Hi, our crews lay stone floors and paving, and two people still carry every slab. We build our own site equipment, and we want a vacuum lifting head to hang from our air-balanced manipulator arm, so that one person can place a slab laid flat. We need 60 heads a year. The biggest slab is granite, 1,200 x 600 x 30 mm, so rate it for 60 kg. The smallest is 400 x 500 mm. Slabs can lie 2 degrees out of level with the head, and crews pick them up as much as 150 mm off centre along the length. The operator guides the head with both gloved hands and grips and releases without letting go.

The arm ends in a flange with four M10 screws on a 90 mm square, open in the middle and out to one side. It brings filtered air at 6 bar and no electricity. It can take an air signal that a slab is held, and it sends one back once the slab is supported. A third line has pressure only while movement is allowed. The head must turn all the way round by hand, and hold against a 250 N push anywhere on its handle when that line is dead. Keep it under 22 kg, and under 900 mm from slab to flange. We work to EN 13155: twice the load at the lowest working vacuum, a warning below that, and five minutes' hold after the air is lost. A dropped slab breaks feet.

Expect rain, slurry and stone dust. Worn rubber has to be changed on site with hand tools. Our shop does general metalwork in plate, tube and bar. It has two fitters, and there's money for one small mould but none for casting tools. Aim for 3,500 euros a head, parts and labour.

**Design reasoning**

**1. What the slab and the operator ask of the head**

The largest slab weighs 1.2 x 0.6 x 0.03 m x 2,700 kg/m3 = 58 kg, so I design for 60 kg, or 589 N. Three cases size the head:
- Grip: twice the load at the lowest working vacuum, also with the slab 150 mm off centre. I set that vacuum at -60 kPa.
- Bending: 1,200 N at 150 mm, plus 250 N down on the handle at 256 mm, gives 180 + 64 = 244 N m in column and swivel. A level push, 487 mm below the lower bearing, gives 180 + 122 = 302 N m there.
- Turning: the handle's corner lies 289 mm from the axis, so a 250 N push gives 72 N m. I use 73 N m.

**2. Four small cups instead of one large one**

One cup could carry the slab. To hold twice the load at -40 kPa, five minutes into an air failure, it would have to seal on about 194 mm. With a lip that yields 5 mm, it would close on a slab only about 1.4 degrees askew, and 2 are asked.

Four 140 mm cups do better. Each lip yields 5 mm before the support ribs land. From the lip's edge to the far rib is 116 mm, so it closes at up to 2.5 degrees. I count only 125 mm of each lip as sealing: four cups give 491 cm2, or 2,940 N at -60 kPa, five times the load. One mould makes all 240 cups a year.

The cups stand at 200 mm radius, on arms 58 degrees from the short axis. Each can be set from 178 to 228 mm. Fully in, they cover 329 x 442 mm and fit the smallest slab.

**3. Letting each cup find the stone**

Rigid stems would leave a cup hanging in the air over an uneven slab. Each stem therefore slides 20 mm against a light spring. Two degrees across the widest setting, 456 mm, needs 16 mm.

The stainless stem slides inside a nickel-plated brass holder, and a collar on it carries the slab on a screwed-in gland. The air connection and shut-off sit on the holder, so they stay still and put no side load on the stem. The shut-offs close a torn cup, or one over a cut-out.

**4. Frame: a handle deck above, a cup plate below**

The handle is a closed loop of 21.3 x 2 mm tube, 309 x 533 mm outside, welded to a 6 mm deck. The buttons stand 206 mm apart on the operator's side, within thumb reach. The loop's underside stays at least 145 mm above the stone, even with the stems pushed up and the lips flat, which keeps fingers away from the slab.

The cup plate is one 8 mm laser-cut piece. Separate swinging arms would suit more slab shapes, but they add four pivots to lock. With 600 N on a cup at its outer setting, the moment at the slot's inner end is 600 x 61 = 36,600 N mm. The two strips beside the slot have a section modulus of 26.6 x 8²/6 = 284 mm3, which gives 129 MPa in S235. At the root, across the spacer's bolt hole, two arms give 1,200 x 157 / (111 x 8²/6) = 159 MPa.

An aluminium spacer 84 mm long joins the two plates. Valves, filter and ejector fit between them and around their edges.

**5. Vacuum from air, and a reserve that outlasts it**

A battery pump would need charging and sealing against slurry. A multi-stage ejector runs on the air that is already there. Behind its check valve is a tank, because the pipes alone hold only about 0.2 litres.

The tank is a 152.4 mm tube round the column: π/4 x (15.0² - 4.24²) x 18.5 cm = 3.0 litres. It shares length with the column and leaves about 195 mm of height free between the loop and the tank's air fitting, for hands and sight.

Every day the operator grips a slab on the ground, shuts off the air and watches the gauge. It may fall 4 kPa a minute; if it falls faster, the head isn't used. With 3.2 litres in all, that allows a leak of 3.2 x 4/101 = 0.13 l/min. A limit of 12 kPa a minute, from -85 to -25 kPa in five minutes, would serve only a centred slab gripped at full vacuum. A self-powered alarm sounds at -60 kPa.

**6. No release in mid-air**

Grip sets a detented vacuum valve, which stays put if the air fails. Once the rear cup passes -60 kPa with the grip button still held, a memory valve tells the arm that a slab is held. The release button first clears that signal, so the arm lowers the slab. Its second valve gets air only from the arm's "supported" line, and only that air can switch the vacuum valve to vent the cups.

**7. A swivel without end stops, and its brake**

A slewing ring would carry the moment, but two stock 6006 bearings do so for far less, and the price aim decides it. Their centres are 53 mm apart: 302/0.053 = 5.7 kN in the upper and 5.9 kN in the lower, against a static rating of 8.3 kN. The hollow spindle, 30 mm outside and 22 mm inside, sees 302,000/1,884 = 160 MPa, so it is S355.

A rotary union brings three air lines through the spindle, so the head turns without limit.

A locking pin would hold only at fixed angles and could trap a finger. I use a bought spring-applied caliper on a 180 mm disc. Air lifts it: 3,205 mm2 x 0.5 MPa = 1,600 N at 5 bar, against 1,500 N of springs. About 230 N goes into bending the disc onto the fixed lining, so the brake holds (1,500 + 1,270) x 0.38 x 0.077 = 81 N m at the lining's centre. The caliper sits on the fixed housing, so its line needs no rotary passage.

**8. Making sixty a year without casting tools**

- Deck, cup plate, mounting plate, brake disc and tank ends: laser-cut, with the plates' small holes drilled or tapped in jigs.
- Column and tank shell: sawn from stock tube. Loop: four bends and one butt weld.
- Housing, spacer, spindle, flange, sleeves, holders, glands, stems, collars and cup discs: turned from bar or tube. Springs: coiled from wire. Housing and spacer are aluminium to save mass.
- Air manifold: milled from flat bar.
- Cups: nitrile rubber, moulded onto aluminium discs in the one mould.
- Bought: bearings, caliper, rotary union, ejector, valves, filter, gauge, alarm, fittings and tubes.
- Mild steel outside is powder-coated or zinc-plated, and the bearings have their own lip seals.

**9. Building it up, and getting back in**

1. Weld loop to deck, and spindle, tank and flange to the column. Leak-test the tank, then coat.
2. Fit spacer, manifold and ejector to the cup plate.
3. Assemble each stem in its holder, pass it up through its slot, clamp it, and add cup and shut-off.
4. Fit valves, buttons and gauge to the deck, lay it on the spacer, screw the brake disc to the column's spindle and bolt the column down through the deck.
5. Lower the housing over the spindle, and fit bearings, sleeves and lock nut.
6. Fit caliper, mounting plate and rotary union, drawing the tubes down the column.
7. Lay the other tubes, then test for leaks and at twice the load.

A worn cup unscrews with its disc, using a pin spanner while an open spanner holds the stem's hexagon. The filter has a drain cock.

**10. Check against the brief**

- 60 kg at twice the load: met at -60 kPa, but only with the loop's long side along the slab's length. Centred, the factor is 5.0. With the slab's length along the loop's long side, 150 mm off centre and the cups fully in, two cups carry about 294 N each and can hold 736 N, a factor of 2.5. With its length across the loop, the slab's centre would lie 150 mm out and the cups at most 228 x cos 58° = 121 mm. The far stems would slide up instead of pushing back, and the slab could tip and peel off. The instructions rule that grip out, and a double arrow 56 mm long, cut through the deck in front of the operator, shows which way the slab's length must lie; the head turns freely, so the crew can always line it up.
- Slab sizes: met when centred; the cups cover 329 x 442 mm at their closest. That leaves 29 mm off centre on the smallest slab; 150 mm takes one 742 mm long. On shorter ones the overhanging cups must be shut, and whether the other two carry twice the load has yet to be worked out.
- 2 degrees askew: met, 2.5 degrees.
- Five minutes without air: met by the sums at the daily limit of 4 kPa a minute, which is still to be proved on the crews' stone. A grip at -60 kPa then has 60 - 5 x 4 = 40 kPa left after five minutes, and the worst-placed cup holds 736 x 40/60 = 491 N against 294 N. At 12 kPa a minute, a centred slab just gripped at -60 kPa would last only about four minutes, and from -85 kPa at 150 mm off centre the factor would end at only 1.04. If the stone leaks more than the limit, the tank has to grow.
- Warning: met by the alarm. At a leak of 1 l/min it sounds after 48 s, and about 68 s later the centred factor is down to two; 150 mm off centre, that takes only 23 s.
- Full turn: met, neither bearings nor union have a stop.
- Hold against 250 N: 81 N m against 73. If tilt and tolerances open the fixed gap to 0.8 mm, about 74 N m remain, which is thin. Both count on a friction of 0.38; below 0.34 the head slips in any case. If wet linings give less, it needs a larger disc or a second caliper. To be tested with wet, dusty linings.
- Under 22 kg: still to be shown. I estimate about 20 kg with one vacuum circuit; the second has to stay under the 2 kg left. Weigh the first one.
- Under 900 mm: met, 777 mm to the flange.
- Arm flange and air: met, with four 11 mm holes on a 90 mm square and 6 bar.
- Grip and release with both hands on: met, each button lies 25 mm in from the tube's centre line and 19 mm from the deck's edge.
- Cup change on site: met, with a pin spanner and an open spanner.
- Rain and dust: to be tested. First the stems' springs, bare steel below the seal, must become stainless, and the glands need wipers.
- EN 13155: to be assessed as a whole.
- 3,500 euros: not costed. Quotes, and the two fitters' hours for 60 heads a year, must be added up before release. Stock bearings, bought air parts, laser-cut plates and a single mould serve it.

One risk I don't accept: all cups share one vacuum circuit, so a torn lip drains the reserve until its shut-off is closed. The need to hold the slab through that is missed. Each cup must get an inner lip, and the chambers inside and outside it must form two circuits, each with its own reserve, gauge and alarm; the load signal must wait for both. Split evenly, a chamber holds at most 736/2 = 368 N at -60 kPa, against 294 N with the slab 150 mm off centre. That has to be tested with a cut lip, and the second circuit costs money and mass. Still to be worked out are a second air passage through each stem and holder, the place and size of the second tank, and valves that grip and release both circuits together.

Two diagonal pairs would be simpler, but 150 mm off centre the weight hangs 150 x cos 58° = 79 mm beside the line through a pair. Leaning on the outer ribs, 46 mm from that line, the pair resists 1,470 x 0.046 = 68 N m, and the slab pulls with 589 x 0.125 = 74 N m.

A trade-off I accept:
- The holder wall round the gland thread is 1.0 mm. A cup pulling off at 1,000 N puts 1,000/56.5 = 18 MPa in it.

Open points:
- Second vacuum circuit with the cups' inner lips: not in the model that follows, and holds up release.
- Leak limit: holds up release until it is proved on stone.
- Load signal: with the rear cup shut, the arm gets none. A second cup has to be sensed too.

design.py (build123d, millimetres) builds the pieces and their assembly, and ends with product, the parts list, where each made piece names the folder of its shop programs. Its other words: bodies: what moves as one, the first standing still; joins: how the copies of a body hold; joints: a tree, each at 0 in the pose drawn; after: joints that move first; holds_by: the pair that keeps a setting, or hand, or load; flexible: thin and springy; stops: copies that meet at the end of a range; springs: their two ends; cables: drawn only; order: each copy with the way it comes from, and how far; show: about six seconds of the product at work; stands: false if it is held, hung or bolted down; mounted: what a wall, door or bench holds; part_of: the larger machine; in_place: wound, tied or threaded where it sits; carries: the load of its use; yearly: how many are made in a year; spec: the ratings, loads, sizes and flows of such a product; drives: what moves each axis; tools: tool points with their payload; tolerances: datums, sizes and fits that matter, by piece. Part 1 of 3:

FILE: design.py
"""Four-cup vacuum lifting head for stone slabs: the gripper of an air-balanced hand manipulator."""

from math import cos, radians, sin, tan

from build123d import *


# Threads: diameter, pitch
G18, G18_PITCH = 9.73, 0.907  # G1/8, ISO 228: the air ports
G14, G14_PITCH = 13.16, 1.337  # G1/4, ISO 228: the cups and the suction line
PORT_DRILL, PORT_CORE_DEPTH, PORT_DEPTH, PORT_STUD = 8.8, 12.5, 8.5, 6
BIG_DRILL, BIG_CORE_DEPTH, BIG_DEPTH, BIG_STUD, BIG_BORE = 11.8, 11.5, 9.2, 7, 8
FINE_PITCH, FINE_RELIEF, FINE_RELIEF_W = 1, 1.4, 1.5  # the relief lies so much under the thread's diameter
LEAD_IN = 0.5

# Loop handle and deck; the operator stands at +x
LOOP_X, LOOP_Y, LOOP_BEND = 144, 256, 45
LOOP_D, LOOP_WALL = 21.3, 2
LOOP_GAP, LOOP_VENT, LOOP_VENT_AT = 0.2, 3, 140  # root gap of the butt weld and its vent
DECK_W, DECK_T, DECK_TOP = 244, 6, 184
DECK_L = 2 * LOOP_X - LOOP_D - LOOP_GAP
DECK_UNDER = DECK_TOP - DECK_T
BUTTON_X, BUTTON_Y, BUTTON_NECK, BUTTON_STROKE = 119, 103, 16, 3
GAUGE_AT, GAUGE_D = (88, 45), 40
PANEL_PLAY = 0.6
VALVE_PITCH, VALVE_HOLE = 16, 4.5
VACUUM_VALVE_AT, SENSOR_AT, MEMORY_AT = Pos(96, -46), Pos(0, 99), Pos(-98, 33) * Rot(0, 0, 90)
VALVE_SCREWS = [(at * Pos(0, side * VALVE_PITCH / 2)).position for at in (VACUUM_VALVE_AT, SENSOR_AT, MEMORY_AT) for side in (-1, 1)]
DECK_SLOT_AT, DECK_SLOT_L, DECK_SLOT_W, DECK_SLOT_ANGLE = (6.5, -62.5), 37, 19, -7
MARK_AT, MARK_L, MARK_W, MARK_LINE = (118, 0), 56, 16, 6  # double arrow: the slab's length must lie along it

# Column and its flange
COLUMN_D, COLUMN_WALL = 42.4, 3.2
COLUMN_L = 440
COLUMN_SLOT_Z, COLUMN_SLOT_L, COLUMN_SLOT_W, COLUMN_SLOT_ANGLE = 112, 48, 21, 53  # way out for the tubes
GROMMET_LIP, GROMMET_GRIP = 1.5, 1
FLANGE_D, FLANGE_T, FLANGE_EDGE = 98, 12, 1
BOLT_CIRCLE, BOLT_HOLE = 72, 9
BOLTS = [place.position for place in PolarLocations(BOLT_CIRCLE / 2, 4)]
SOCKET_D, SOCKET_DEPTH, FLANGE_BORE = 42.8, 4, 20
PILOT_D, PILOT_L, PILOT_PLAY = 30, 10, 0.1
COLUMN_Z = DECK_TOP + FLANGE_T - SOCKET_DEPTH
COLUMN_TOP = COLUMN_Z + COLUMN_L

# Vacuum reserve of 3 litres, welded round the column's upper end
TANK_D, TANK_WALL, TANK_L, TANK_END_T, TANK_Z = 152.4, 1.2, 185, 1.5, 415
TANK_PORT_R, TANK_PORT_HOLE, TANK_SOCKET_D, TANK_SOCKET_L = 55, 12, 18, 10  # the lowest point, so that it drains too
RESERVE_HOLE, RESERVE_GROMMET_BORE, RESERVE_GROMMET_LIP = 12, 8, 1  # where its tube enters the column

# Lower plate: one piece with four slotted arms
PLATE_T, PLATE_TOP = 8, 94
PLATE_UNDER = PLATE_TOP - PLATE_T
WAIST_X, WEB_Y, ROOT_R = 60, 155, 20
ARM_ANGLE, ARM_W, ARM_L, ARM_CHAMFER = 58, 45, 256, 10
ARM_ANGLES = [180 + ARM_ANGLE, -ARM_ANGLE, ARM_ANGLE, 180 - ARM_ANGLE]  # front, right, rear, left
SLOT_PLAY, SLOT_CORNER, SLOT_IN, SLOT_OUT, STEM_R = 0.4, 5, 178, 228, 200

# Spacer between deck and lower plate
SPACER_L, SPACER_RIM = DECK_UNDER - PLATE_TOP, 16
SPACER_D, SPACER_BORE, SPACER_SEAT, SPIGOT_D, SPIGOT_L = 42, 25, 8, 40, 5

# Cup and backing disc
CUP_D, LIP_T, LIP_LAND = 140, 1.5, 2
DISC_D, DISC_UNDER, DISC_RIM, DISC_EDGE = 104, 10, 19, 4
STEP_D, DISC_TOP, STEP_EDGE = 80, 22, 1.5
BOSS_D, BOSS_Z = 28, 7
SPANNER_PITCH, SPANNER_HOLE, SPANNER_DEPTH = 21, 3, 5  # for a pin spanner, to change a worn cup
CUP_ROOF, CUP_ROOF_D = 7.5, 96
# The lip yields 5 mm before the ribs land, so it closes on a slab that lies 2.5 degrees askew
RIB_RADII, RIB_W, RIB_Z, RIB_GAPS, RIB_GAP_W = (20, 36, 44), 4, 5, 8, 4  # grooved support face
SEAL_BORE, SEAL_CORD, SEAL_SEAT_D, SEAL_SEAT_DEPTH = 13, 1.5, 16, 1.15
PLUG_R, PLUG_D, PLUG_WINDOW = 28, 5, 8
PLUG_ANGLES = [-60, 46, 55, 62]

# Stem. It telescopes in its holder, so that elbow and shut-off stand still, the elbow 30 mm or more from the loop
STEM_HEX, STEM_HEX_L, STROKE = 19, 8, 20
GUIDE_D, RUNNING_PLAY = 13, 0.05
STUD_L, STUD_RELIEF_D, STUD_RELIEF_W = 13, 11.2, 2.5
SCREEN_D, SCREEN_PITCH, SCREEN_L, SCREEN_DEPTH = 7, 1, 7, 9  # M7 in the stud
AIR_BORE, WIDE_BORE, WIDE_BORE_Z, STEM_MOUTH_EDGE = 4.5, 6, 30, 0.4
STEM_L, TAIL_D = 76, 10  # the tail is the upper guide
TAIL_SEAL_BORE, TAIL_GROOVE_W, TAIL_LAND = 7.5, 2, 1.4  # a greased O-ring, squeezed 17%
COLLAR_THREAD, COLLAR_D, COLLAR_L, COLLAR_FLATS, COLLAR_FLATS_L = 12, 15.6, 5, 14, 3

# Gland: the stem's lower guide, on which the collar carries the slab
GLAND_HEAD, GLAND_FLATS = 2, 17
GLAND_D, GLAND_L = 17, 5.5  # M17x1; a cup that pulls off puts 18 MPa in the sleeve round it
HOLDER_Z = DISC_TOP + STEM_HEX_L + STROKE + GLAND_HEAD
COLLAR_Z = HOLDER_Z + GLAND_L

# Holder, its heights counted from its lower face. Its nut takes 25 N m; twice that puts 120 MPa in the neck
HOLDER_D, HOLDER_L, HOLDER_HEX, HOLDER_HEX_L = 19, 73, 14, 21
HOLDER_THREAD, HOLDER_PITCH, HOLDER_RELIEF_D, HOLDER_RELIEF_W = 20, 1.5, 17.8, 2.5
RIM_D, RIM_T, RIM_TOP = 28, 5, PLATE_UNDER - HOLDER_Z  # bears under the plate
KEY_D, KEY_FLATS, KEY_L = 22, 18, PLATE_T - 0.5  # flats in the slot keep the shut-off's heading within 2 degrees
GLAND_TAP_L, BARREL_L, CHAMBER_D, CHAMBER_L, TAIL_DRILL, REAMED_L = 7.5, 31, 13.5, 41, 9.8, 66.4
NUT_HEX, NUT_T, WASHER_D, WASHER_BORE, WASHER_T = 24, 6, 32, 21, 2
SPRING_D, SPRING_WIRE, SPRING_COILS, SPRING_FREE = 12.8, 0.9, 7, 41.5  # 6 to 18 N
SPRING_Z = COLLAR_Z + COLLAR_L
SPRING_L = HOLDER_Z + CHAMBER_L - SPRING_Z

# Elbow, nipple and shut-off on each holder; the elbow is set to its heading while its sealant cures
ELBOW_D, ELBOW_RISE, ELBOW_REACH = 14, 12, 10
SHORT_NIPPLE, LONG_NIPPLE = 8, 34
VALVE_L, VALVE_HEX, BALL_D, BALL_BORE, VALVE_NECK = 44, 17, 14, 6, 18
LEVER_L, LEVER_W, LEVER_TOP = 46, 10, 33  # it swings below the loop and the deck
SENSING_REACH = 13  # side outlet of the rear branch
NIPPLE_LENGTHS, BRANCH_ANGLES = [LONG_NIPPLE, SHORT_NIPPLE] * 2, [0, 208, 178, -77]
VALVE_ROLLS, VALVE_TURNS, OUTLET_ROLLS = [0, -15, 0, -65], [0, 0, 0, 180], [-105, 125, -100, -115]  # the right lever swings over the front one

# Push-in fittings
FITTING_DEPTH, NOZZLE_L = 8, 6
SMALL = {"thread": G18, "stud": PORT_STUD, "flats": 13, "rise": 12, "reach": 18, "bore": 5}
BIG = {"thread": G14, "stud": BIG_STUD, "flats": 17, "rise": 15, "reach": 23, "bore": BIG_BORE}

# Manifold with a vacuum and a pressure gallery
MANIFOLD_L, MANIFOLD_W, MANIFOLD_H, MANIFOLD_AT = 100, 45, 25, Pos(8, 74.5, PLATE_TOP)
GALLERY_Y, GALLERY_Z, PRESSURE_DEPTH = 11.5, 10, 76
PORT_PITCH = 18  # room for the 15 mm sealing faces of ISO 16030
VACUUM_PORTS, PRESSURE_PORTS = ([PORT_PITCH * k for k in range(-side, side + 1)] for side in (2, 1))
MANIFOLD_SCREWS, MANIFOLD_HOLE, MANIFOLD_SINK_D, MANIFOLD_SINK = [-27, 27], 5.5, 9.5, 3

# Low-vacuum alarm, on the far end of the vacuum gallery
ALARM_D, ALARM_H, ALARM_REACH, LENS_D, LENS_H = 40, 16, 24, 30, 10
BATTERY_L, BATTERY_W, BATTERY_ANGLE = 40, 19, -72

# Filter, whose bowl hangs beside the plate and traps water, and ejector
FILTER_D, FILTER_H, FILTER_REACH, BOWL_D, BOWL_H, BOWL_WALL, ELEMENT_L = 40, 16, 32, 32, 42, 1.5, 22
EJECTOR_L, EJECTOR_W, EJECTOR_H, EJECTOR_AT = 100, 30, 27, Pos(15, -82, PLATE_TOP)
EJECTOR_INLET, EJECTOR_VACUUM, EJECTOR_EXHAUST, CHECK_L = -41, 8, 33, 24
EJECTOR_SCREWS = [(x, y) for x in (-31, 45) for y in (-11, 11)]

# Bought valves under the deck
VACUUM_VALVE_L, VACUUM_VALVE_W, VACUUM_VALVE_H, VACUUM_VALVE_PITCH = 70, 32, 26, 22
PILOT_VALVE_L, PILOT_VALVE_W, VALVE_H, BUTTON_H = 32, 20, 22, 26

# Yaw swivel, its heights counted from the column's top
# It turns all round, so that a swinging slab meets no stop; a rotary union brings the air in
PLUG_FIT_D, PLUG_FIT_L, SPINDLE_BORE, HUB_D, HUB_L = 35.6, 12, 22, 52, 6
CARRIER_D, ROTOR_Z, ROTOR_PILOT, ROTOR_PILOT_L, ROTOR_CIRCLE, ROTOR_HOLE = 74, 14, 42, 4, 60, 6.6  # the brake disc's seat
ROTOR_SCREWS = [place.position for place in PolarLocations(ROTOR_CIRCLE / 2, 4)]
# 6006-2RS, C0 8.3 kN. Twice the load 150 mm off centre, with a hand on the loop, gives 244 N m: 4.6 kN a bearing, 130 MPa in the journal
BEARING_BORE, BEARING_D, BEARING_W, BEARING_LAND = 30, 55, 13, 38
JOURNAL_D, JOURNAL_BAND = BEARING_BORE + 0.01, [-0.008, 0.007]  # k5 to m5: the inner rings are pressed on
SHOULDER_D, SHOULDER_FILLET, BEARING_Z, SLEEVE_L, SLEEVE_BORE = 36, 0.8, 29, 40, 50
UPPER_BEARING_Z = BEARING_Z + BEARING_W + SLEEVE_L
LOCK_NUT_Z = UPPER_BEARING_Z + BEARING_W
SPINDLE_PITCH, SPINDLE_THREAD_L, SPINDLE_RELIEF_D, SPINDLE_RELIEF_W = 1.5, 16, 27.8, 3
LOCK_NUT_D, LOCK_NUT_T = 44, 11
DOG_W, DOG_L, DOG_PLAY, UNION_GAP = 8, 4, 2.2, 1.5  # slots in the spindle's end turn the union's rotor, and leave it free sideways and endways
FOOT_D, FOOT_Z, FOOT_TOP, RECESS_D, RECESS_TOP = 120, 19, 33, 74, 25
HOUSING_D, HOUSING_RIM_D, HOUSING_RIM_L = 66, 88, 26
HOUSING_TOP = LOCK_NUT_Z + SLEEVE_L
MOUNT_SIDE, MOUNT_T, MOUNT_CORNER, MOUNT_PITCH, MOUNT_HOLE = 120, 10, 15, 90, 11
MOUNT_SCREWS = [place.position for place in PolarLocations(36, 4, 45)]
MOUNT_SINK_D, MOUNT_THREAD_L = 18, 18
UNION_D, UNION_BELOW, UNION_ABOVE, UNION_FLANGE_D, UNION_FLANGE_T, UNION_ROTOR_D = 44, 26, 40, 66, 7, 32
UNION_SCREWS = [place.position for place in PolarLocations(27.5, 2)]
BULKHEAD_Y, BULKHEAD_D, BULKHEAD_L = 51, 12, 14

# Yaw brake, applied by its springs and lifted by air
ROTOR_D, ROTOR_T, PAD_R, PAD_D, PAD_GAP, FIXED_PAD_GAP = 180, 1.5, 77, 24, 0.5, 0.4
CALIPER_D, CALIPER_L, CALIPER_BORE, JAW_W, JAW_T, JAW_GAP, LUG_T = 72, 45, 65, 44, 12, 2, 12
PAD_L, PISTON_ROD_D = 24, 12  # the moving lining with its carrier; the air lifts on the ring round the rod
CALIPER_SCREWS = [place.position for place in PolarLocations(52, 2, 50, 80, endpoint=True)]

# Spiral-wrapped tube bundle: corners of its centre line
WRAP_D, WRAP_WALL, WRAP_BEND = 17, 1, 28
WRAP_PITCH, WRAP_SEAM, WRAP_SLANT = 18, 0.8, 20
WRAP_WAY = [(0, 0, 350), (0, 0, 328), (38, 50, 244), (68, -70, 232), (-7, -61, 170)]
BUNDLE = {"supply": (8, -3.3, 0), "permit": (4, 1.6, -5), "signal": (4, 1.6, 5), "reserve": (6, 4.2, 0)}  # tube, place in the bundle, x toward the column's slot
UNION_PORTS = {name: (d, 1.5 * x, 1.5 * y) for name, (d, x, y) in BUNDLE.items() if name != "reserve"}

UP = (Align.CENTER, Align.CENTER, Align.MIN)
DOWN = (Align.CENTER, Align.CENTER, Align.MAX)
CUT = Mode.SUBTRACT


def half_section(*loops):
    """A section to revolve about z, from (radius, z) points or (radius, z, corner radius)."""
    points = [point for loop in loops for point in loop]
    with BuildSketch(Plane.XZ) as section:
        Polygon(*[point[:2] for point in points], align=None)
        for r, z, radius in (point for point in points if len(point) == 3):
            fillet(section.vertices().sort_by_distance((r, z, 0))[0], radius)
    return section.sketch


def barrel(d, start, end, on=Plane.XY, mode=Mode.ADD):
    with Locations(on.offset(start)):
        Cylinder(d / 2, end - start, align=UP, mode=mode)


def hexagon(flats, start, end, on=Plane.XY, mode=Mode.ADD):
    with BuildSketch(on.offset(start)) as outline:
        RegularPolygon(flats / 2, 6, major_radius=False)
    extrude(outline.sketch, amount=end - start, mode=mode)


def wall(d, start, end, edge=LEAD_IN):
    """Points along an outside diameter, chamfered at both ends."""
    return [(d / 2 - edge, start), (d / 2, start + edge), (d / 2, end - edge), (d / 2 - edge, end)]


def bore(d, start, end, edge=LEAD_IN):
    """Points down a bore, chamfered at both ends."""
    return [(d / 2 + edge, end), (d / 2, end - edge), (d / 2, start + edge), (d / 2 + edge, start)]


def crown(flats, start, end):
    """Points round a hexagon, whose corners are chamfered at 30 degrees."""
    over = flats / 10
    return [(flats / 2, start), (flats / 2 + over, start + over * tan(radians(30))), (flats / 2 + over, end - over * tan(radians(30))), (flats / 2, end)]


def relief(d, start, under=FINE_RELIEF, width=FINE_RELIEF_W):
    """Points through the relief at the root of a thread."""
    return [((d - under) / 2, start), ((d - under) / 2, start + width), (d / 2, start + width)]


def two_flats(across, start, end):
    with Locations((0, 0, start)), PolarLocations(across, 2, 90):
        Box(across, 2 * across, end - start, align=UP, mode=CUT)


def polar(r, angle):
    return Vector(r * cos(radians(angle)), r * sin(radians(angle)))


# ---------------------------------------------------------------- frame


def make_handle():
    corners = [(LOOP_X, LOOP_Y), (-LOOP_X, LOOP_Y), (-LOOP_X, -LOOP_Y), (LOOP_X, -LOOP_Y)]
    with BuildPart() as handle:
        with BuildLine() as loop:
            FilletPolyline((LOOP_X, LOOP_GAP / 2), *corners, (LOOP_X, -LOOP_GAP / 2), radius=LOOP_BEND)
        with BuildSketch(Plane.XZ.offset(-LOOP_GAP / 2)):
            with Locations((LOOP_X, 0)):
                Circle(LOOP_D / 2)
                Circle(LOOP_D / 2 - LOOP_WALL, mode=CUT)
        sweep(path=loop.line)
        with Locations((LOOP_X, LOOP_GAP / 2 + LOOP_VENT_AT)):
            barrel(LOOP_VENT, -LOOP_D, 0, mode=CUT)
    return handle.part


def deck_blank():
    with BuildSketch() as blank:
        Rectangle(DECK_L, DECK_W)
        Circle((PILOT_D + PANEL_PLAY) / 2, mode=CUT)
        with Locations(*BOLTS):
            Circle(BOLT_HOLE / 2, mode=CUT)
        with Locations((BUTTON_X, -BUTTON_Y), (BUTTON_X, BUTTON_Y)):
            Circle((BUTTON_NECK + PANEL_PLAY) / 2, mode=CUT)
        with Locations(GAUGE_AT):
            Circle((GAUGE_D + PANEL_PLAY) / 2, mode=CUT)
        with Locations(DECK_SLOT_AT):
            SlotOverall(DECK_SLOT_L, DECK_SLOT_W, rotation=DECK_SLOT_ANGLE, mode=CUT)
        barb = (MARK_L - MARK_W) / 2
        arrow = [(MARK_LINE / 2, barb), (MARK_W / 2, barb), (0, MARK_L / 2), (-MARK_W / 2, barb), (-MARK_LINE / 2, barb)]
        with Locations(MARK_AT):
            Polygon(*arrow, *[(-x, -y) for x, y in arrow], align=None, mode=CUT)
    return blank.sketch


def make_deck():
    with BuildPart() as deck:
        extrude(deck_blank(), amount=DECK_T)
        with Locations(*VALVE_SCREWS):
            barrel(VALVE_HOLE, 0, DECK_T, mode=CUT)
    return deck.part


def column_slot(margin=0):
    with BuildSketch(Plane.YZ) as slot:
        with Locations((0, COLUMN_SLOT_Z)):
            SlotOverall(COLUMN_SLOT_L + 2 * margin, COLUMN_SLOT_W + 2 * margin, rotation=90)
    return slot.sketch


RESERVE_Z = TANK_Z - TANK_SOCKET_L - SMALL["rise"] - COLUMN_Z


def reserve_hole(margin=0):
    with BuildSketch(Plane.YZ) as hole:
        with Locations((0, RESERVE_Z)):
            Circle(RESERVE_HOLE / 2 + margin)
    return hole.sketch


def make_column():
    with BuildPart() as column:
        barrel(COLUMN_D, 0, COLUMN_L)
        barrel(COLUMN_D - 2 * COLUMN_WALL, 0, COLUMN_L, mode=CUT)
        for opening in (column_slot(), reserve_hole()):
            extrude(opening, amount=COLUMN_D, mode=CUT)
    return column.part


def tank_blank(port):
    with BuildSketch() as blank:
        Circle(TANK_D / 2)
        Circle(SOCKET_D / 2, mode=CUT)
        if port:
            with Locations((TANK_PORT_R, 0)):
                Circle(TANK_PORT_HOLE / 2, mode=CUT)
    return blank.sketch


def make_tank_floor():
    with BuildPart() as floor:
        extrude(tank_blank(port=True), amount=TANK_END_T)
    return floor.part


def make_tank_lid():
    with BuildPart() as lid:
        extrude(tank_blank(port=False), amount=TANK_END_T)
    return lid.part


def make_tank_shell():
    return make_ring(TANK_D - 2 * TANK_WALL, TANK_D, TANK_L)


def make_tank_socket():
    with BuildPart() as socket:
        barrel(TANK_SOCKET_D, 0, TANK_SOCKET_L)
        barrel(TANK_PORT_HOLE - 0.3, -TANK_END_T, 0)
        barrel(PORT_DRILL, -TANK_END_T, TANK_SOCKET_L, mode=CUT)
        barrel(G18, TANK_SOCKET_L - PORT_DEPTH, TANK_SOCKET_L, mode=CUT)
    return socket.part


FLANGE_PILOT = [((PILOT_D - PILOT_PLAY) / 2 - 1, -PILOT_L), ((PILOT_D - PILOT_PLAY) / 2, 1 - PILOT_L), ((PILOT_D - PILOT_PLAY) / 2, 0)]
FLANGE_RIM = wall(FLANGE_D, 0, FLANGE_T, FLANGE_EDGE)
FLANGE_SOCKET = [(SOCKET_D / 2 + LEAD_IN, FLANGE_T), (SOCKET_D / 2, FLANGE_T - LEAD_IN), (SOCKET_D / 2, FLANGE_T - SOCKET_DEPTH), (FLANGE_BORE / 2, FLANGE_T - SOCKET_DEPTH)]


def make_flange():
    with BuildPart() as flange:
        revolve(half_section(FLANGE_PILOT, FLANGE_RIM, FLANGE_SOCKET, [(FLANGE_BORE / 2, -PILOT_L)]), Axis.Z)
        with Locations(*BOLTS):
            barrel(BOLT_HOLE, 0, FLANGE_T, mode=CUT)
    return flange.part


SPACER_FOOT = [(SPIGOT_D / 2 - 1, -SPIGOT_L), (SPIGOT_D / 2, 1 - SPIGOT_L), (SPIGOT_D / 2, 0), *wall(FLANGE_D, 0, SPACER_RIM)[:2], (FLANGE_D / 2, SPACER_RIM)]
SPACER_HEAD = [(FLANGE_D / 2, SPACER_L - SPACER_RIM), *wall(FLANGE_D, 0, SPACER_L)[2:]]
SPACER_SOCKET = [(PILOT_D / 2 + LEAD_IN, SPACER_L), (PILOT_D / 2, SPACER_L - LEAD_IN), (PILOT_D / 2, SPACER_L - SPACER_SEAT), (SPACER_BORE / 2, SPACER_L - SPACER_SEAT)]
SPACER_WAIST = [(SPACER_D / 2, SPACER_RIM), (SPACER_D / 2, SPACER_L - SPACER_RIM)]


def make_spacer():
    with BuildPart() as spacer:
        revolve(half_section(SPACER_FOOT, SPACER_WAIST, SPACER_HEAD, SPACER_SOCKET, [(SPACER_BORE / 2, -SPIGOT_L)]), Axis.Z)
        with Locations(*BOLTS):
            barrel(8, 0, SPACER_L, mode=CUT)
    return spacer.part


PLATE_TAPS = [(5, (MANIFOLD_AT * Pos(x, 0)).position) for x in MANIFOLD_SCREWS] + [(4, (EJECTOR_AT * Pos(at)).position) for at in EJECTOR_SCREWS]


def plate_blank():
    along, across, half = polar(1, ARM_ANGLE), polar(1, ARM_ANGLE - 90), ARM_W / 2
    waist = across * half + along * ((WAIST_X - across.X * half) / along.X)
    web = across * -half + along * ((WEB_Y + across.Y * half) / along.Y)
    tip = [along * (ARM_L - back) + across * side for back, side in ((ARM_CHAMFER, half), (0, half - ARM_CHAMFER), (0, ARM_CHAMFER - half), (ARM_CHAMFER, -half))]
    with BuildSketch() as blank:
        Polygon((0, 0), (WAIST_X, 0), waist, *tip, web, (0, WEB_Y), align=None)
        fillet([blank.vertices().sort_by_distance(root)[0] for root in (waist, web)], ROOT_R)
        mirror(about=Plane.YZ)
        mirror(about=Plane.XZ)
        for angle in ARM_ANGLES:
            with Locations(polar((SLOT_IN + SLOT_OUT) / 2, angle)):
                RectangleRounded(SLOT_OUT - SLOT_IN + KEY_D + SLOT_PLAY, KEY_FLATS + SLOT_PLAY, SLOT_CORNER, rotation=angle, mode=CUT)
        Circle((SPIGOT_D + PANEL_PLAY) / 2, mode=CUT)
        with Locations(*BOLTS):
            Circle(BOLT_HOLE / 2, mode=CUT)
    return blank.sketch


def make_lower_plate():
    with BuildPart() as plate:
        extrude(plate_blank(), amount=PLATE_T, dir=(0, 0, 1))
        for d, at in PLATE_TAPS:
            with Locations((at.X, at.Y)):
                barrel(d, 0, PLATE_T, mode=CUT)
    return plate.part


# ---------------------------------------------------------------- stems and cups

DISC_OUTSIDE = [(DISC_D / 2, DISC_UNDER), (DISC_D / 2, DISC_RIM, DISC_EDGE), (STEP_D / 2, DISC_RIM), (STEP_D / 2, DISC_TOP, STEP_EDGE)]
DISC_BOSS = [(BOSS_D / 2, BOSS_Z), (BOSS_D / 2, DISC_UNDER)]
DISC_SEAT = [(SEAL_SEAT_D / 2, DISC_TOP), (SEAL_SEAT_D / 2, DISC_TOP - SEAL_SEAT_DEPTH), (G14 / 2, DISC_TOP - SEAL_SEAT_DEPTH)]


def make_backing_disc():
    with BuildPart() as disc:
        revolve(half_section(DISC_BOSS, DISC_OUTSIDE, DISC_SEAT, [(G14 / 2, BOSS_Z)]), Axis.Z)
        with Locations((PLUG_R, 0)):
            barrel(PLUG_D, DISC_UNDER, DISC_TOP, mode=CUT)
        with PolarLocations(SPANNER_PITCH / 2, 2):
            barrel(SPANNER_HOLE, BOSS_Z, BOSS_Z + SPANNER_DEPTH, mode=CUT)
    return disc.part


CUP_OUTSIDE = [(CUP_D / 2, 0), (CUP_D / 2, LIP_T), (DISC_D / 2, DISC_UNDER)]
CUP_INSIDE = [(BOSS_D / 2, CUP_ROOF), (CUP_ROOF_D / 2, CUP_ROOF), (CUP_D / 2 - LIP_LAND, 0)]


def make_cup():
    with BuildPart() as cup:
        for r in RIB_RADII:
            revolve(half_section([(r - RIB_W / 2, CUP_ROOF), (r - RIB_W / 2 + LEAD_IN, RIB_Z), (r + RIB_W / 2 - LEAD_IN, RIB_Z), (r + RIB_W / 2, CUP_ROOF)]), Axis.Z)
        with PolarLocations(CUP_D / 4, RIB_GAPS):
            Box(CUP_D / 2, RIB_GAP_W, CUP_ROOF, align=UP, mode=CUT)
        revolve(half_section(CUP_OUTSIDE, [(BOSS_D / 2, DISC_UNDER)], CUP_INSIDE), Axis.Z)
        with Locations((PLUG_R, 0)):
            barrel(PLUG_WINDOW, CUP_ROOF, DISC_UNDER, mode=CUT)
    return cup.part


GUIDE_R, TAIL_R, GUIDE_END = (GUIDE_D - RUNNING_PLAY) / 2, (TAIL_D - RUNNING_PLAY) / 2, COLLAR_Z - DISC_TOP
TAIL_GROOVE_Z = STEM_L - TAIL_LAND - TAIL_GROOVE_W
STEM_STUD = [(G14 / 2 - 1, -STUD_L), (G14 / 2, 1 - STUD_L)]
STEM_RELIEF = [(G14 / 2, -STUD_RELIEF_W), (STUD_RELIEF_D / 2, -STUD_RELIEF_W), (STUD_RELIEF_D / 2, 0)]
STEM_CROWN = crown(STEM_HEX, 0, STEM_HEX_L)
STEM_ROD = [(GUIDE_R, STEM_HEX_L), *wall(2 * GUIDE_R, 0, GUIDE_END, 0.2)[2:]]
STEM_THREAD = [*wall(COLLAR_THREAD, 0, GUIDE_END + COLLAR_L)[2:], (TAIL_R, GUIDE_END + COLLAR_L)]
STEM_GROOVE = [(TAIL_R, TAIL_GROOVE_Z), *relief(2 * TAIL_R, TAIL_GROOVE_Z, 2 * TAIL_R - TAIL_SEAL_BORE, TAIL_GROOVE_W)]
STEM_END = wall(2 * TAIL_R, 0, STEM_L, 0.4)[2:]
STEM_BORE = [*bore(AIR_BORE, 0, STEM_L, STEM_MOUTH_EDGE)[:2], (AIR_BORE / 2, WIDE_BORE_Z + 0.3), (WIDE_BORE / 2, WIDE_BORE_Z)]
STEM_MOUTH = [(WIDE_BORE / 2, SCREEN_DEPTH - STUD_L), (SCREEN_D / 2, SCREEN_DEPTH - STUD_L), *bore(SCREEN_D, -STUD_L, 0, STEM_MOUTH_EDGE)[2:]]


def make_stem():
    with BuildPart() as stem:
        revolve(half_section(STEM_STUD, STEM_RELIEF, STEM_CROWN, STEM_ROD, relief(COLLAR_THREAD, GUIDE_END), STEM_THREAD, STEM_GROOVE, STEM_END, STEM_BORE, STEM_MOUTH), Axis.Z)
        hexagon(STEM_HEX, -STUD_L, STEM_L, mode=Mode.INTERSECT)
    return stem.part


KEY_TOP, HEX_Z, BARREL_D = RIM_TOP + KEY_L, HOLDER_L - HOLDER_HEX_L, GLAND_D - FINE_PITCH
HOLDER_SLEEVE = [*wall(HOLDER_D, 0, RIM_TOP, 0.2)[:2], (HOLDER_D / 2, RIM_TOP - RIM_T)]
HOLDER_RIM = wall(RIM_D, RIM_TOP - RIM_T, RIM_TOP)
HOLDER_KEY = [(KEY_D / 2, RIM_TOP), *wall(KEY_D, 0, KEY_TOP)[2:]]
HOLDER_RELIEF = relief(HOLDER_THREAD, KEY_TOP, HOLDER_THREAD - HOLDER_RELIEF_D, HOLDER_RELIEF_W)
HOLDER_CROWN = crown(HOLDER_HEX, HEX_Z, HOLDER_L)
HOLDER_HEAD = [*wall(HOLDER_THREAD, 0, HEX_Z, 1)[2:], (HOLDER_CROWN[1][0], HEX_Z), *HOLDER_CROWN[2:]]
HOLDER_PORT = [*bore(G18, 0, HOLDER_L, 0.3)[:2], (G18 / 2, HOLDER_L - PORT_STUD), (TAIL_DRILL / 2, HOLDER_L - PORT_STUD), (TAIL_DRILL / 2, REAMED_L)]
HOLDER_GUIDE = [(TAIL_D / 2, REAMED_L), (TAIL_D / 2, CHAMBER_L + 0.3 / tan(radians(30))), (TAIL_D / 2 + 0.3, CHAMBER_L)]  # with a lead-in for the O-ring
HOLDER_CHAMBER = [(CHAMBER_D / 2, CHAMBER_L), (CHAMBER_D / 2, BARREL_L), (BARREL_D / 2, BARREL_L), (BARREL_D / 2, GLAND_TAP_L), (GLAND_D / 2, GLAND_TAP_L), (GLAND_D / 2, 0)]


def make_holder():
    with BuildPart() as holder:
        revolve(half_section(HOLDER_SLEEVE, HOLDER_RIM, HOLDER_KEY, HOLDER_RELIEF, HOLDER_HEAD, HOLDER_PORT, HOLDER_GUIDE, HOLDER_CHAMBER), Axis.Z)
        two_flats(KEY_FLATS, RIM_TOP, HEX_Z)
        with BuildSketch(Plane.XY.offset(HEX_Z)):
            Circle(HOLDER_THREAD / 2)
            RegularPolygon(HOLDER_HEX / 2, 6, major_radius=False, mode=CUT)
        extrude(amount=HOLDER_HEX_L, mode=CUT)
    return holder.part


GLAND_FLANGE = [*wall(HOLDER_D, -GLAND_HEAD, 0, 0.3)[:2], (HOLDER_D / 2, 0)]
GLAND_END = wall(GLAND_D, 0, GLAND_L, 0.6)[2:]
GLAND_BORE = bore(GUIDE_D, -GLAND_HEAD, GLAND_L, 0.2)


def make_gland():
    with BuildPart() as gland:
        revolve(half_section(GLAND_FLANGE, relief(GLAND_D, 0), GLAND_END, GLAND_BORE), Axis.Z)
        two_flats(GLAND_FLATS, -GLAND_HEAD, 0)
    return gland.part


COLLAR_OUTSIDE = wall(COLLAR_D, 0, COLLAR_L, 0.2)


def make_collar():
    with BuildPart() as collar:
        revolve(half_section(COLLAR_OUTSIDE, [(COLLAR_THREAD / 2, COLLAR_L), (COLLAR_THREAD / 2, 0)]), Axis.Z)
        two_flats(COLLAR_FLATS, COLLAR_L - COLLAR_FLATS_L, COLLAR_L)
    return collar.part


def make_ring(inside, outside, length):
    with BuildPart() as ring:
        barrel(outside, 0, length)
        barrel(inside, 0, length, mode=CUT)
    return ring.part


def make_spring():
    return make_ring(SPRING_D - 2 * SPRING_WIRE, SPRING_D, SPRING_L)


def make_holder_nut():
    with BuildPart() as nut:
        revolve(half_section(crown(NUT_HEX, 0, NUT_T), bore(HOLDER_THREAD, 0, NUT_T, 0.2)), Axis.Z)
        hexagon(NUT_HEX, 0, NUT_T, mode=Mode.INTERSECT)
    return nut.part


def make_seal(inside):
    with BuildPart() as seal:
        Torus((inside + SEAL_CORD) / 2, SEAL_CORD / 2)
    return seal.part


def make_screen():
    with BuildPart() as screen:  # keeps grit out of the stem
        barrel(SCREEN_D, 0, SCREEN_L)
        hexagon(9, -2.5, 0)
        barrel(5.4, -2, SCREEN_L, mode=CUT)
        with Locations((0, 0), *PolarLocations(1.8, 6)):
            barrel(1.6, -2.5, 0, mode=CUT)  # mesh
    return screen.part


def make_plug():
    with BuildPart() as plug:
        barrel(PLUG_D, -5, 0)
        barrel(8, 0, 1)
        hexagon(7, 1, 4)
    return plug.part


# ---------------------------------------------------------------- air parts


def make_manifold():
    ends = Plane.YZ.offset(-MANIFOLD_L / 2)
    with BuildPart() as manifold:
        Box(MANIFOLD_L, MANIFOLD_W, MANIFOLD_H, align=UP)
        for y, start, ports in ((-GALLERY_Y, 0, VACUUM_PORTS), (GALLERY_Y, MANIFOLD_L - PRESSURE_DEPTH, PRESSURE_PORTS)):
            with Locations((0, y, GALLERY_Z)):
                barrel(PORT_DRILL, start, MANIFOLD_L, ends, CUT)
            with Locations(*[(x, y) for x in ports]):
                barrel(PORT_DRILL, MANIFOLD_H - PORT_CORE_DEPTH, MANIFOLD_H, mode=CUT)
                barrel(G18, MANIFOLD_H - PORT_DEPTH, MANIFOLD_H, mode=CUT)
        with Locations((0, GALLERY_Y, GALLERY_Z)):
            barrel(G18, MANIFOLD_L - PORT_DEPTH, MANIFOLD_L, ends, CUT)
        with Locations((0, -GALLERY_Y, GALLERY_Z)):
            for end in (ends, Plane.ZY.offset(-MANIFOLD_L / 2)):
                barrel(BIG_DRILL, 0, BIG_CORE_DEPTH, end, CUT)
                barrel(G14, 0, BIG_DEPTH, end, CUT)
        with Locations(*[(x, 0, MANIFOLD_H) for x in MANIFOLD_SCREWS]):
            CounterBoreHole(MANIFOLD_HOLE / 2, MANIFOLD_SINK_D / 2, MANIFOLD_SINK)
    return manifold.part


ELBOW_PORT = Plane((ELBOW_REACH, 0, ELBOW_RISE), z_dir=(1, 0, 0))


def make_stem_elbow():
    with BuildPart() as elbow:
        revolve(half_section([(0, -PORT_STUD), (G18 / 2, -PORT_STUD), (G18 / 2, 2), (ELBOW_D / 2 - 0.5, 3), (ELBOW_D / 2 - 0.5, ELBOW_RISE + 8, 4), (0, ELBOW_RISE + 8)]), Axis.Z)
        barrel(ELBOW_D, -ELBOW_REACH, 0, ELBOW_PORT)
        barrel(BALL_BORE, -PORT_STUD, ELBOW_RISE + 2, mode=CUT)
        barrel(G18, -PORT_DEPTH, 0, ELBOW_PORT, CUT)
    return elbow.part


def make_nipple(length):
    with BuildPart() as nipple:
        barrel(G18, -PORT_STUD, length + PORT_STUD)
        barrel(12, 0, length)
        hexagon(ELBOW_D, 0, SHORT_NIPPLE)
        barrel(BALL_BORE, -PORT_STUD, length + PORT_STUD, mode=CUT)
    return nipple.part


SENSING_PORT = Plane((0, SENSING_REACH, LONG_NIPPLE / 2), z_dir=(0, 1, 0))


def make_sensing_tee():
    with BuildPart() as tee:
        barrel(G18, -PORT_STUD, LONG_NIPPLE + PORT_STUD)
        barrel(ELBOW_D - 1, 0, LONG_NIPPLE)
        barrel(ELBOW_D, -SENSING_REACH, 0, SENSING_PORT)
        barrel(BALL_BORE, -PORT_STUD, LONG_NIPPLE + PORT_STUD, mode=CUT)
        barrel(4, -SENSING_REACH, 0, SENSING_PORT, CUT)
        barrel(G18, -PORT_DEPTH, 0, SENSING_PORT, CUT)
    return tee.part


def stop_lug(start, angle, low, high):
    revolve(half_section([(5.7, low), (8, low), (8, high), (5.7, high)]).rotate(Axis.Z, start), Axis.Z, angle)


def make_valve_body():
    with BuildPart() as body:
        barrel(20, -11, 11, Plane.YZ)
        for side in (Plane.YZ, Plane.ZY):
            hexagon(VALVE_HEX, 11, VALVE_L / 2, side)
            barrel(G18, VALVE_L / 2 - PORT_DEPTH, VALVE_L / 2, side, CUT)
        barrel(11, 0, VALVE_NECK)
        barrel(16, 0, 13)
        for start in (55, 195):
            stop_lug(start, 20, 13, VALVE_NECK - 0.5)
        barrel(BALL_BORE, -VALVE_L / 2, VALVE_L / 2, Plane.YZ, CUT)
        Sphere(BALL_D / 2, mode=CUT)
        barrel(6, 0, VALVE_NECK, mode=CUT)
    return body.part


def make_valve_ball():
    with BuildPart() as ball:
        Sphere(BALL_D / 2 - 0.02)
        barrel(5.96, 0, VALVE_NECK + 7.5)
        with Locations((0, -4, VALVE_NECK + 0.2), (0, 4, VALVE_NECK + 0.2)):
            Box(8, 4, 2, align=UP, mode=CUT)  # flats for the lever
        hexagon(8, VALVE_NECK + 2.2, VALVE_NECK + 6)
        barrel(BALL_BORE, -BALL_D, BALL_D, Plane.YZ, CUT)
    return ball.part


def make_valve_lever():
    low = VALVE_NECK + 0.2
    with BuildPart() as lever:
        with BuildSketch(Plane.XZ):
            Polygon((0, low), (8, low), (14, LEVER_TOP - 4), (LEVER_L, LEVER_TOP - 4), (LEVER_L, LEVER_TOP), (11.5, LEVER_TOP), (6, low + 2), (0, low + 2), align=None)
        extrude(amount=LEVER_W / 2, both=True)
        fillet(lever.edges().filter_by(Axis.Z).group_by(Axis.X)[-1], 3)
        barrel(16, low, low + 2)
        stop_lug(165, 30, 14, low)
        with Locations((0, 0, low)):
            Box(6, 4, 2, align=UP, mode=CUT)
    return lever.part


def arms(ways, size):
    """Planes whose z runs along the tube sockets of a push-in fitting."""
    return [Plane((0, 0, size["rise"] if way[0] else -2), z_dir=way) for way in ways]


STRAIGHT, ELBOW, TEE = [(0, 0, 1)], [(1, 0, 0)], [(1, 0, 0), (-1, 0, 0)]


def make_fitting(tube, ways, size=SMALL, second=None):
    """A push-in fitting; the second socket of a tee may take a thinner tube."""
    sockets = list(zip((tube, second or tube), arms(ways, size)))
    reach, top, clear = size["reach"], size["rise"] + tube / 2 + 2.3, min(tube - 1, size["bore"])
    with BuildPart() as fitting:
        barrel(size["thread"], -size["stud"], 0)
        if ways == STRAIGHT:
            barrel(size["flats"], 0, 4.5)
        else:
            hexagon(size["flats"], 0, 4.5)
            revolve(half_section([(0, 4.5), (tube / 2 + 1.7, 4.5), (tube / 2 + 1.7, top, 2), (0, top)]), Axis.Z)
        for d, arm in sockets:
            barrel(d + 5, 2, reach - 3, arm)
            barrel(d + 2, 2, reach, arm)
            barrel(d + 5, reach - 1.5, reach, arm)
        (hexagon if ways == STRAIGHT else barrel)(clear, -size["stud"], size["rise"] + 1, mode=CUT)
        for d, arm in sockets:
            barrel(d - 1.6, 0, reach, arm, CUT)
            barrel(d, reach - FITTING_DEPTH, reach, arm, CUT)
    return fitting.part


def nozzles(planes):
    """Built-in push-in sockets for 4 mm tube."""
    for plane in planes:
        barrel(8, 0, NOZZLE_L, plane)
        barrel(4, NOZZLE_L - FITTING_DEPTH, NOZZLE_L, plane, CUT)


def valve_screw_holes():
    with Locations((0, -VALVE_PITCH / 2), (0, VALVE_PITCH / 2)):
        barrel(4, -8, 0, mode=CUT)


VACUUM_VENT, VACUUM_CUPS, VACUUM_RESERVE = (Plane((k * VACUUM_VALVE_PITCH, 0, -VACUUM_VALVE_H), x_dir=(1, 0, 0), z_dir=(0, 0, -1)) for k in (-1, 0, 1))
VACUUM_SET, VACUUM_RESET = (Plane((x, side * VACUUM_VALVE_W / 2, -14), x_dir=(1, 0, 0), z_dir=(0, side, 0)) for side, x in ((1, 0), (-1, -VACUUM_VALVE_PITCH)))


def make_vacuum_valve():
    with BuildPart() as valve:
        Box(VACUUM_VALVE_L, VACUUM_VALVE_W, VACUUM_VALVE_H, align=DOWN)
        fillet(valve.edges().filter_by(Axis.Z), 2)
        valve_screw_holes()
        nozzles([VACUUM_RESET])
        barrel(G18, -PORT_STUD - 1, 0, VACUUM_SET, CUT)
        for port in (VACUUM_VENT, VACUUM_CUPS, VACUUM_RESERVE):
            barrel(G14, -BIG_DEPTH, 0, port, CUT)
    return valve.part


def make_breather():
    with BuildPart() as breather:
        barrel(G14, -BIG_STUD, 0)
        hexagon(BIG["flats"], 0, 5)
        barrel(BIG_BORE, -BIG_STUD, 4, mode=CUT)
        with PolarLocations(2.5, 6):
            barrel(2, 4, 5, mode=CUT)  # mesh
    return breather.part


SENSOR_IN, SENSOR_PORT = (Plane((PILOT_VALVE_W / 2, y, -14), z_dir=(1, 0, 0)) for y in (-8, 8))
PILOT_OUT, MEMORY_RESET = (Plane((-PILOT_VALVE_W / 2, y, -14), z_dir=(-1, 0, 0)) for y in (8, -8))
MEMORY_SET, MEMORY_IN = (Plane((x, -PILOT_VALVE_L / 2, -14), z_dir=(0, -1, 0)) for x in (5, -5))


def make_memory_valve():
    with BuildPart() as valve:
        Box(PILOT_VALVE_W, PILOT_VALVE_L, VALVE_H, align=DOWN)
        valve_screw_holes()
        nozzles([MEMORY_SET, MEMORY_RESET, MEMORY_IN, PILOT_OUT])
    return valve.part


def make_load_valve():
    with BuildPart() as valve:
        Box(PILOT_VALVE_W, PILOT_VALVE_L, VALVE_H, align=DOWN)
        barrel(19, -VALVE_H - 4, -VALVE_H)
        valve_screw_holes()
        nozzles([SENSOR_PORT, SENSOR_IN, PILOT_OUT])
    return valve.part


BUTTON_IN, BUTTON_OUT, SECOND_IN, SECOND_OUT = (Plane((-10, y, z), z_dir=(-1, 0, 0)) for z in (7 - BUTTON_H, -8) for y in (-5.5, 5.5))
BUTTON_TOP = DECK_T + 10


def make_button_valve(ports):
    with BuildPart() as valve:
        Box(20, 24, BUTTON_H, align=DOWN)
        fillet(valve.edges().filter_by(Axis.Z), 1.5)
        barrel(BUTTON_NECK, 0, DECK_T + 8)
        barrel(8.1, -6, DECK_T + 8, mode=CUT)
        barrel(12.2, 0, 2 + BUTTON_STROKE, mode=CUT)
        nozzles(ports)
    return valve.part


def make_button():
    with BuildPart() as button:
        barrel(8, -2, BUTTON_TOP + 1)
        barrel(12, BUTTON_STROKE, 2 + BUTTON_STROKE)
        revolve(half_section([(0, BUTTON_TOP + 1.2), (7.5, BUTTON_TOP + 1.2), (7.5, BUTTON_TOP + 3.2, 1), (0, BUTTON_TOP + 3.2)]), Axis.Z)
        barrel(8, BUTTON_TOP, BUTTON_TOP + 2)
    return button.part


def make_button_collar():
    with BuildPart() as collar:
        revolve(half_section([(BUTTON_NECK / 2, 0), (11, 0), (11, 11.5, 1), (BUTTON_NECK / 2, 11.5)]), Axis.Z)
    return collar.part


GAUGE_DEPTH, DIAL_Z, GAUGE_SWEEP = 22, -4, 270  # dial and needle
GAUGE_PORT = Plane((0, 0, -GAUGE_DEPTH), z_dir=(0, 0, -1))


def make_gauge_case():
    with BuildPart() as case:
        revolve(half_section([(0, -GAUGE_DEPTH), (GAUGE_D / 2, -GAUGE_DEPTH), (GAUGE_D / 2, 0), (23, 0), (23, 2.5, 1.5), (18, 2.5), (18, 1.8), (19, 1.8), (19, 0.4), (18, 0.4), (18, DIAL_Z - 0.5), (0, DIAL_Z - 0.5)]), Axis.Z)
        barrel(2.05, DIAL_Z - 8, DIAL_Z, mode=CUT)
        barrel(4.2, DIAL_Z - 8, DIAL_Z - 6, mode=CUT)
        nozzles([GAUGE_PORT])
    return case.part


def make_gauge_dial():
    with BuildPart() as dial:
        barrel(36, DIAL_Z - 0.5, DIAL_Z)
        barrel(2.4, DIAL_Z - 0.5, DIAL_Z, mode=CUT)
        with PolarLocations(15.5, 11, 45, GAUGE_SWEEP, endpoint=True), Locations((0, 0, DIAL_Z)):
            Box(3, 0.6, 0.4, mode=CUT)
        for angle, side in ((45, -1), (45 + GAUGE_SWEEP, 1)):
            with Locations(Rot(0, 0, angle) * Pos(11, side)):
                barrel(1, DIAL_Z, DIAL_Z + 2)
    return dial.part


def make_gauge_needle():
    with BuildPart() as needle:
        barrel(2, DIAL_Z - 7.9, DIAL_Z + 1)
        barrel(4, DIAL_Z - 7.9, DIAL_Z - 6.1)
        barrel(4, DIAL_Z + 0.8, DIAL_Z + 1.8)
        with Locations(Rot(0, 0, 45) * Pos(5, 0, DIAL_Z + 1.3)):
            Box(20, 1, 0.6)
    return needle.part


def make_gauge_glass():
    with BuildPart() as glass:
        barrel(38, 0.4, 1.8)
    return glass.part


def make_slotted_nut(thread, d, length):
    with BuildPart() as nut:
        revolve(half_section(wall(d, 0, length, 1), bore(thread, 0, length, 0.3)), Axis.Z)
        with PolarLocations(d / 2, 4):
            Box(4, 5, length, align=UP, mode=CUT)
    return nut.part


def ported_puck(d, height, reach):
    """A round head with a G1/4 stud along x."""
    revolve(half_section([(0, -height / 2), (d / 2, -height / 2, 1), (d / 2, height / 2, 1), (0, height / 2)]), Axis.Z)
    barrel(height - 1, 0, reach, Plane.YZ)
    barrel(G14, 0, reach + BIG_STUD, Plane.YZ)


def make_alarm_case():
    with BuildPart() as case:
        ported_puck(ALARM_D, ALARM_H, ALARM_REACH)
        with Locations(Rot(0, 0, BATTERY_ANGLE) * Pos(BATTERY_L, 0, ALARM_H / 2 - 0.5)):
            Box(BATTERY_L - LENS_D / 2, BATTERY_W, ALARM_H - 1, align=(Align.MAX, Align.CENTER, Align.MAX))
            with Locations((-10, 0)), PolarLocations(4, 6):
                barrel(2, -3, 0, mode=CUT)  # the sounder's openings
        barrel(LENS_D, ALARM_H / 2 - 4, ALARM_H / 2, mode=CUT)
        revolve(half_section([(0, 0), (5, 0), (5, ALARM_H / 2 + 5, 4), (0, ALARM_H / 2 + 5)]), Axis.Z)  # the lamp
        barrel(4, ALARM_REACH - 8, ALARM_REACH + BIG_STUD, Plane.YZ, CUT)
    return case.part


def dome(d, low, top, edge):
    revolve(half_section([(d / 2, low), (d / 2, top, edge), (0, top), (0, top - BOWL_WALL), (d / 2 - BOWL_WALL, top - BOWL_WALL, edge - BOWL_WALL), (d / 2 - BOWL_WALL, low)]), Axis.Z)


def make_alarm_lens():
    with BuildPart() as lens:
        dome(LENS_D, ALARM_H / 2 - 4, ALARM_H / 2 + LENS_H, 4)
    return lens.part


FILTER_OUT = Plane((0, 0, FILTER_H / 2))
BOWL_SEAT = 4 - FILTER_H / 2


def make_filter_head():
    with BuildPart() as head:
        ported_puck(FILTER_D, FILTER_H, FILTER_REACH)
        barrel(BOWL_D, -FILTER_H / 2, BOWL_SEAT, mode=CUT)
        barrel(BIG_BORE - 1, 9, FILTER_REACH + BIG_STUD, Plane.YZ, CUT)
        with Locations((11.2, 0)):
            barrel(6.4, BOWL_SEAT, 0, mode=CUT)
        barrel(BIG_BORE + 0.5, BOWL_SEAT, FILTER_H / 2, mode=CUT)
        barrel(G14, -BIG_DEPTH, 0, FILTER_OUT, CUT)
    return head.part


def make_filter_bowl():
    with BuildPart() as bowl:  # built foot up
        dome(BOWL_D, 0, BOWL_H, 8)
        barrel(8, BOWL_H - 1, BOWL_H + 4)
        with Locations((0, 0, BOWL_H + 4)):
            Box(14, 3, 5, align=UP)  # drain cock
    return bowl.part


def make_filter_element():
    with BuildPart() as element:
        barrel(14, 0, ELEMENT_L)
        barrel(9, 0, ELEMENT_L - 2, mode=CUT)
        with Locations((0, 0, 3)), PolarLocations(6, 6):
            Box(4, 1.5, ELEMENT_L - 8, align=UP, mode=CUT)  # pores
    return element.part

def make_ejector():
    with BuildPart() as ejector:
        Box(EJECTOR_L, EJECTOR_W, EJECTOR_H, align=UP)
        fillet(ejector.edges().filter_by(Axis.Z), 2)
        with Locations((EJECTOR_EXHAUST, 0, EJECTOR_H)):
            barrel(20, 0, 22)
            with PolarLocations(10, 10), Locations((0, 0, 5)):
                Box(3, 2, 13, align=UP, mode=CUT)
        for x, d, depth in ((EJECTOR_INLET, G18, PORT_DEPTH), (EJECTOR_VACUUM, G14, BIG_DEPTH)):
            with Locations((x, 0)):
                barrel(d, EJECTOR_H - depth, EJECTOR_H, mode=CUT)
        with Locations(*EJECTOR_SCREWS):
            barrel(VALVE_HOLE, 0, EJECTOR_H, mode=CUT)
    return ejector.part


def make_check_valve():
    with BuildPart() as valve:
        barrel(G14, -BIG_STUD, 0)
        hexagon(BIG["flats"], 0, 8)
        barrel(BIG["flats"] - 0.2, 8, CHECK_L)
        barrel(BIG_BORE, -BIG_STUD, CHECK_L, mode=CUT)
        barrel(G14, CHECK_L - BIG_DEPTH, CHECK_L, mode=CUT)
    return valve.part


def wrap_line():
    with BuildLine() as line:
        FilletPolyline(*WRAP_WAY, radius=WRAP_BEND)
    return line.wire()


def make_wrap():
    way = wrap_line()
    with BuildPart() as wrap:
        with BuildSketch(Plane(way @ 0, z_dir=way % 0)):
            Circle(WRAP_D / 2)
            Circle(WRAP_D / 2 - WRAP_WALL, mode=CUT)
        sweep(path=way)
        floor = (WRAP_D - WRAP_WALL) / 2
        for place in in_bundle(0, 0, round(way.length / WRAP_PITCH))[1:-1]:  # the seam between its turns, as slanted rings
            with BuildSketch(place * Rot(0, WRAP_SLANT, 0)):
                Circle(WRAP_D * 0.7)
                Ellipse(floor / cos(radians(WRAP_SLANT)), floor, mode=CUT)
            extrude(amount=WRAP_SEAM, dir=axis_of(place), mode=CUT)
    return wrap.part


def make_grommet(opening, lip, d, along):
    inside = COLUMN_D - 2 * COLUMN_WALL
    with BuildPart() as grommet:
        extrude(opening(lip), amount=COLUMN_D)
        revolve(half_section([(inside / 2, 0), (COLUMN_D / 2, 0), (COLUMN_D / 2, COLUMN_L), (inside / 2, COLUMN_L)]), Axis.Z, mode=CUT)
        extrude(opening(), amount=COLUMN_D)
        barrel(COLUMN_D + 2 * lip, 0, COLUMN_L, mode=Mode.INTERSECT)
        barrel(inside - 2 * lip, 0, COLUMN_L, mode=CUT)
        barrel(d, 0, 2 * COLUMN_D, along, CUT)
    return grommet.part


def make_wrap_grommet():
    start, end = ((COLUMN.inverse() * Pos(corner)).position for corner in WRAP_WAY[1:3])
    return make_grommet(column_slot, GROMMET_LIP, WRAP_D - GROMMET_GRIP, Plane(start, z_dir=end - start))


def make_reserve_grommet():
    return make_grommet(reserve_hole, RESERVE_GROMMET_LIP, RESERVE_GROMMET_BORE, Plane((0, 0, RESERVE_Z), z_dir=(1, 0, 0)))


# ---------------------------------------------------------------- yaw swivel

SPINDLE_TOP, ROTOR_TOP = LOCK_NUT_Z + SPINDLE_THREAD_L, ROTOR_Z + ROTOR_T
SPINDLE_PLUG = [(PLUG_FIT_D / 2 - 1, -PLUG_FIT_L), (PLUG_FIT_D / 2, 1 - PLUG_FIT_L), (PLUG_FIT_D / 2, 0), *wall(HUB_D, 0, HUB_L)[:2], (HUB_D / 2, HUB_L)]
SPINDLE_CARRIER = wall(CARRIER_D, HUB_L, ROTOR_Z)
SPINDLE_PILOT = [(ROTOR_PILOT / 2, ROTOR_Z), *wall(ROTOR_PILOT, 0, ROTOR_Z + ROTOR_PILOT_L)[2:], (SHOULDER_D / 2, ROTOR_Z + ROTOR_PILOT_L)]
SPINDLE_JOURNAL = [(SHOULDER_D / 2, BEARING_Z), (JOURNAL_D / 2, BEARING_Z, SHOULDER_FILLET), (JOURNAL_D / 2, LOCK_NUT_Z - 1)]
SPINDLE_RELIEF = relief(BEARING_BORE, LOCK_NUT_Z - 1, BEARING_BORE - SPINDLE_RELIEF_D, SPINDLE_RELIEF_W)
SPINDLE_END = wall(BEARING_BORE, 0, SPINDLE_TOP, 1)[2:]


def make_spindle():
    with BuildPart() as spindle:
        revolve(half_section(SPINDLE_PLUG, SPINDLE_CARRIER, SPINDLE_PILOT, SPINDLE_JOURNAL, SPINDLE_RELIEF, SPINDLE_END, bore(SPINDLE_BORE, -PLUG_FIT_L, SPINDLE_TOP)), Axis.Z)
        with Locations(*ROTOR_SCREWS):
            barrel(6, HUB_L, ROTOR_Z, mode=CUT)
        with Locations((0, 0, SPINDLE_TOP)):
            Box(2 * BEARING_BORE, DOG_W, DOG_L, align=DOWN, mode=CUT)
    return spindle.part


def brake_disc_blank():
    with BuildSketch() as blank:  # without windows, so that it draws no finger into the caliper
        Circle(ROTOR_D / 2)
        Circle((ROTOR_PILOT + SLOT_PLAY) / 2, mode=CUT)
        with Locations(*ROTOR_SCREWS):
            Circle(ROTOR_HOLE / 2, mode=CUT)
    return blank.sketch


def make_brake_disc():
    with BuildPart() as disc:
        extrude(brake_disc_blank(), amount=ROTOR_T)
    return disc.part


HOUSING_FOOT = wall(FOOT_D, FOOT_Z, FOOT_TOP)
HOUSING_WAIST = [(HOUSING_D / 2, FOOT_TOP), (HOUSING_D / 2, HOUSING_TOP - HOUSING_RIM_L)]
HOUSING_RIM = [(HOUSING_RIM_D / 2, HOUSING_TOP - HOUSING_RIM_L), *wall(HOUSING_RIM_D, 0, HOUSING_TOP, 1)[2:]]
HOUSING_SEAT = [(BEARING_D / 2 + 1, HOUSING_TOP), (BEARING_D / 2, HOUSING_TOP - 1), (BEARING_D / 2, BEARING_Z), (SLEEVE_BORE / 2, BEARING_Z)]
HOUSING_RECESS = [(SLEEVE_BORE / 2, RECESS_TOP), (RECESS_D / 2, RECESS_TOP), *bore(RECESS_D, FOOT_Z, RECESS_TOP)[2:]]  # covers the disc's screws


def make_housing():
    with BuildPart() as housing:
        revolve(half_section(HOUSING_FOOT, HOUSING_WAIST, HOUSING_RIM, HOUSING_SEAT, HOUSING_RECESS), Axis.Z)
        with Locations(*MOUNT_SCREWS):
            barrel(8, HOUSING_TOP - MOUNT_THREAD_L, HOUSING_TOP, mode=CUT)
            barrel(6.8, HOUSING_TOP - MOUNT_THREAD_L - 4, HOUSING_TOP, mode=CUT)
        with Locations(*CALIPER_SCREWS):
            barrel(8, FOOT_Z, FOOT_TOP, mode=CUT)
    return housing.part
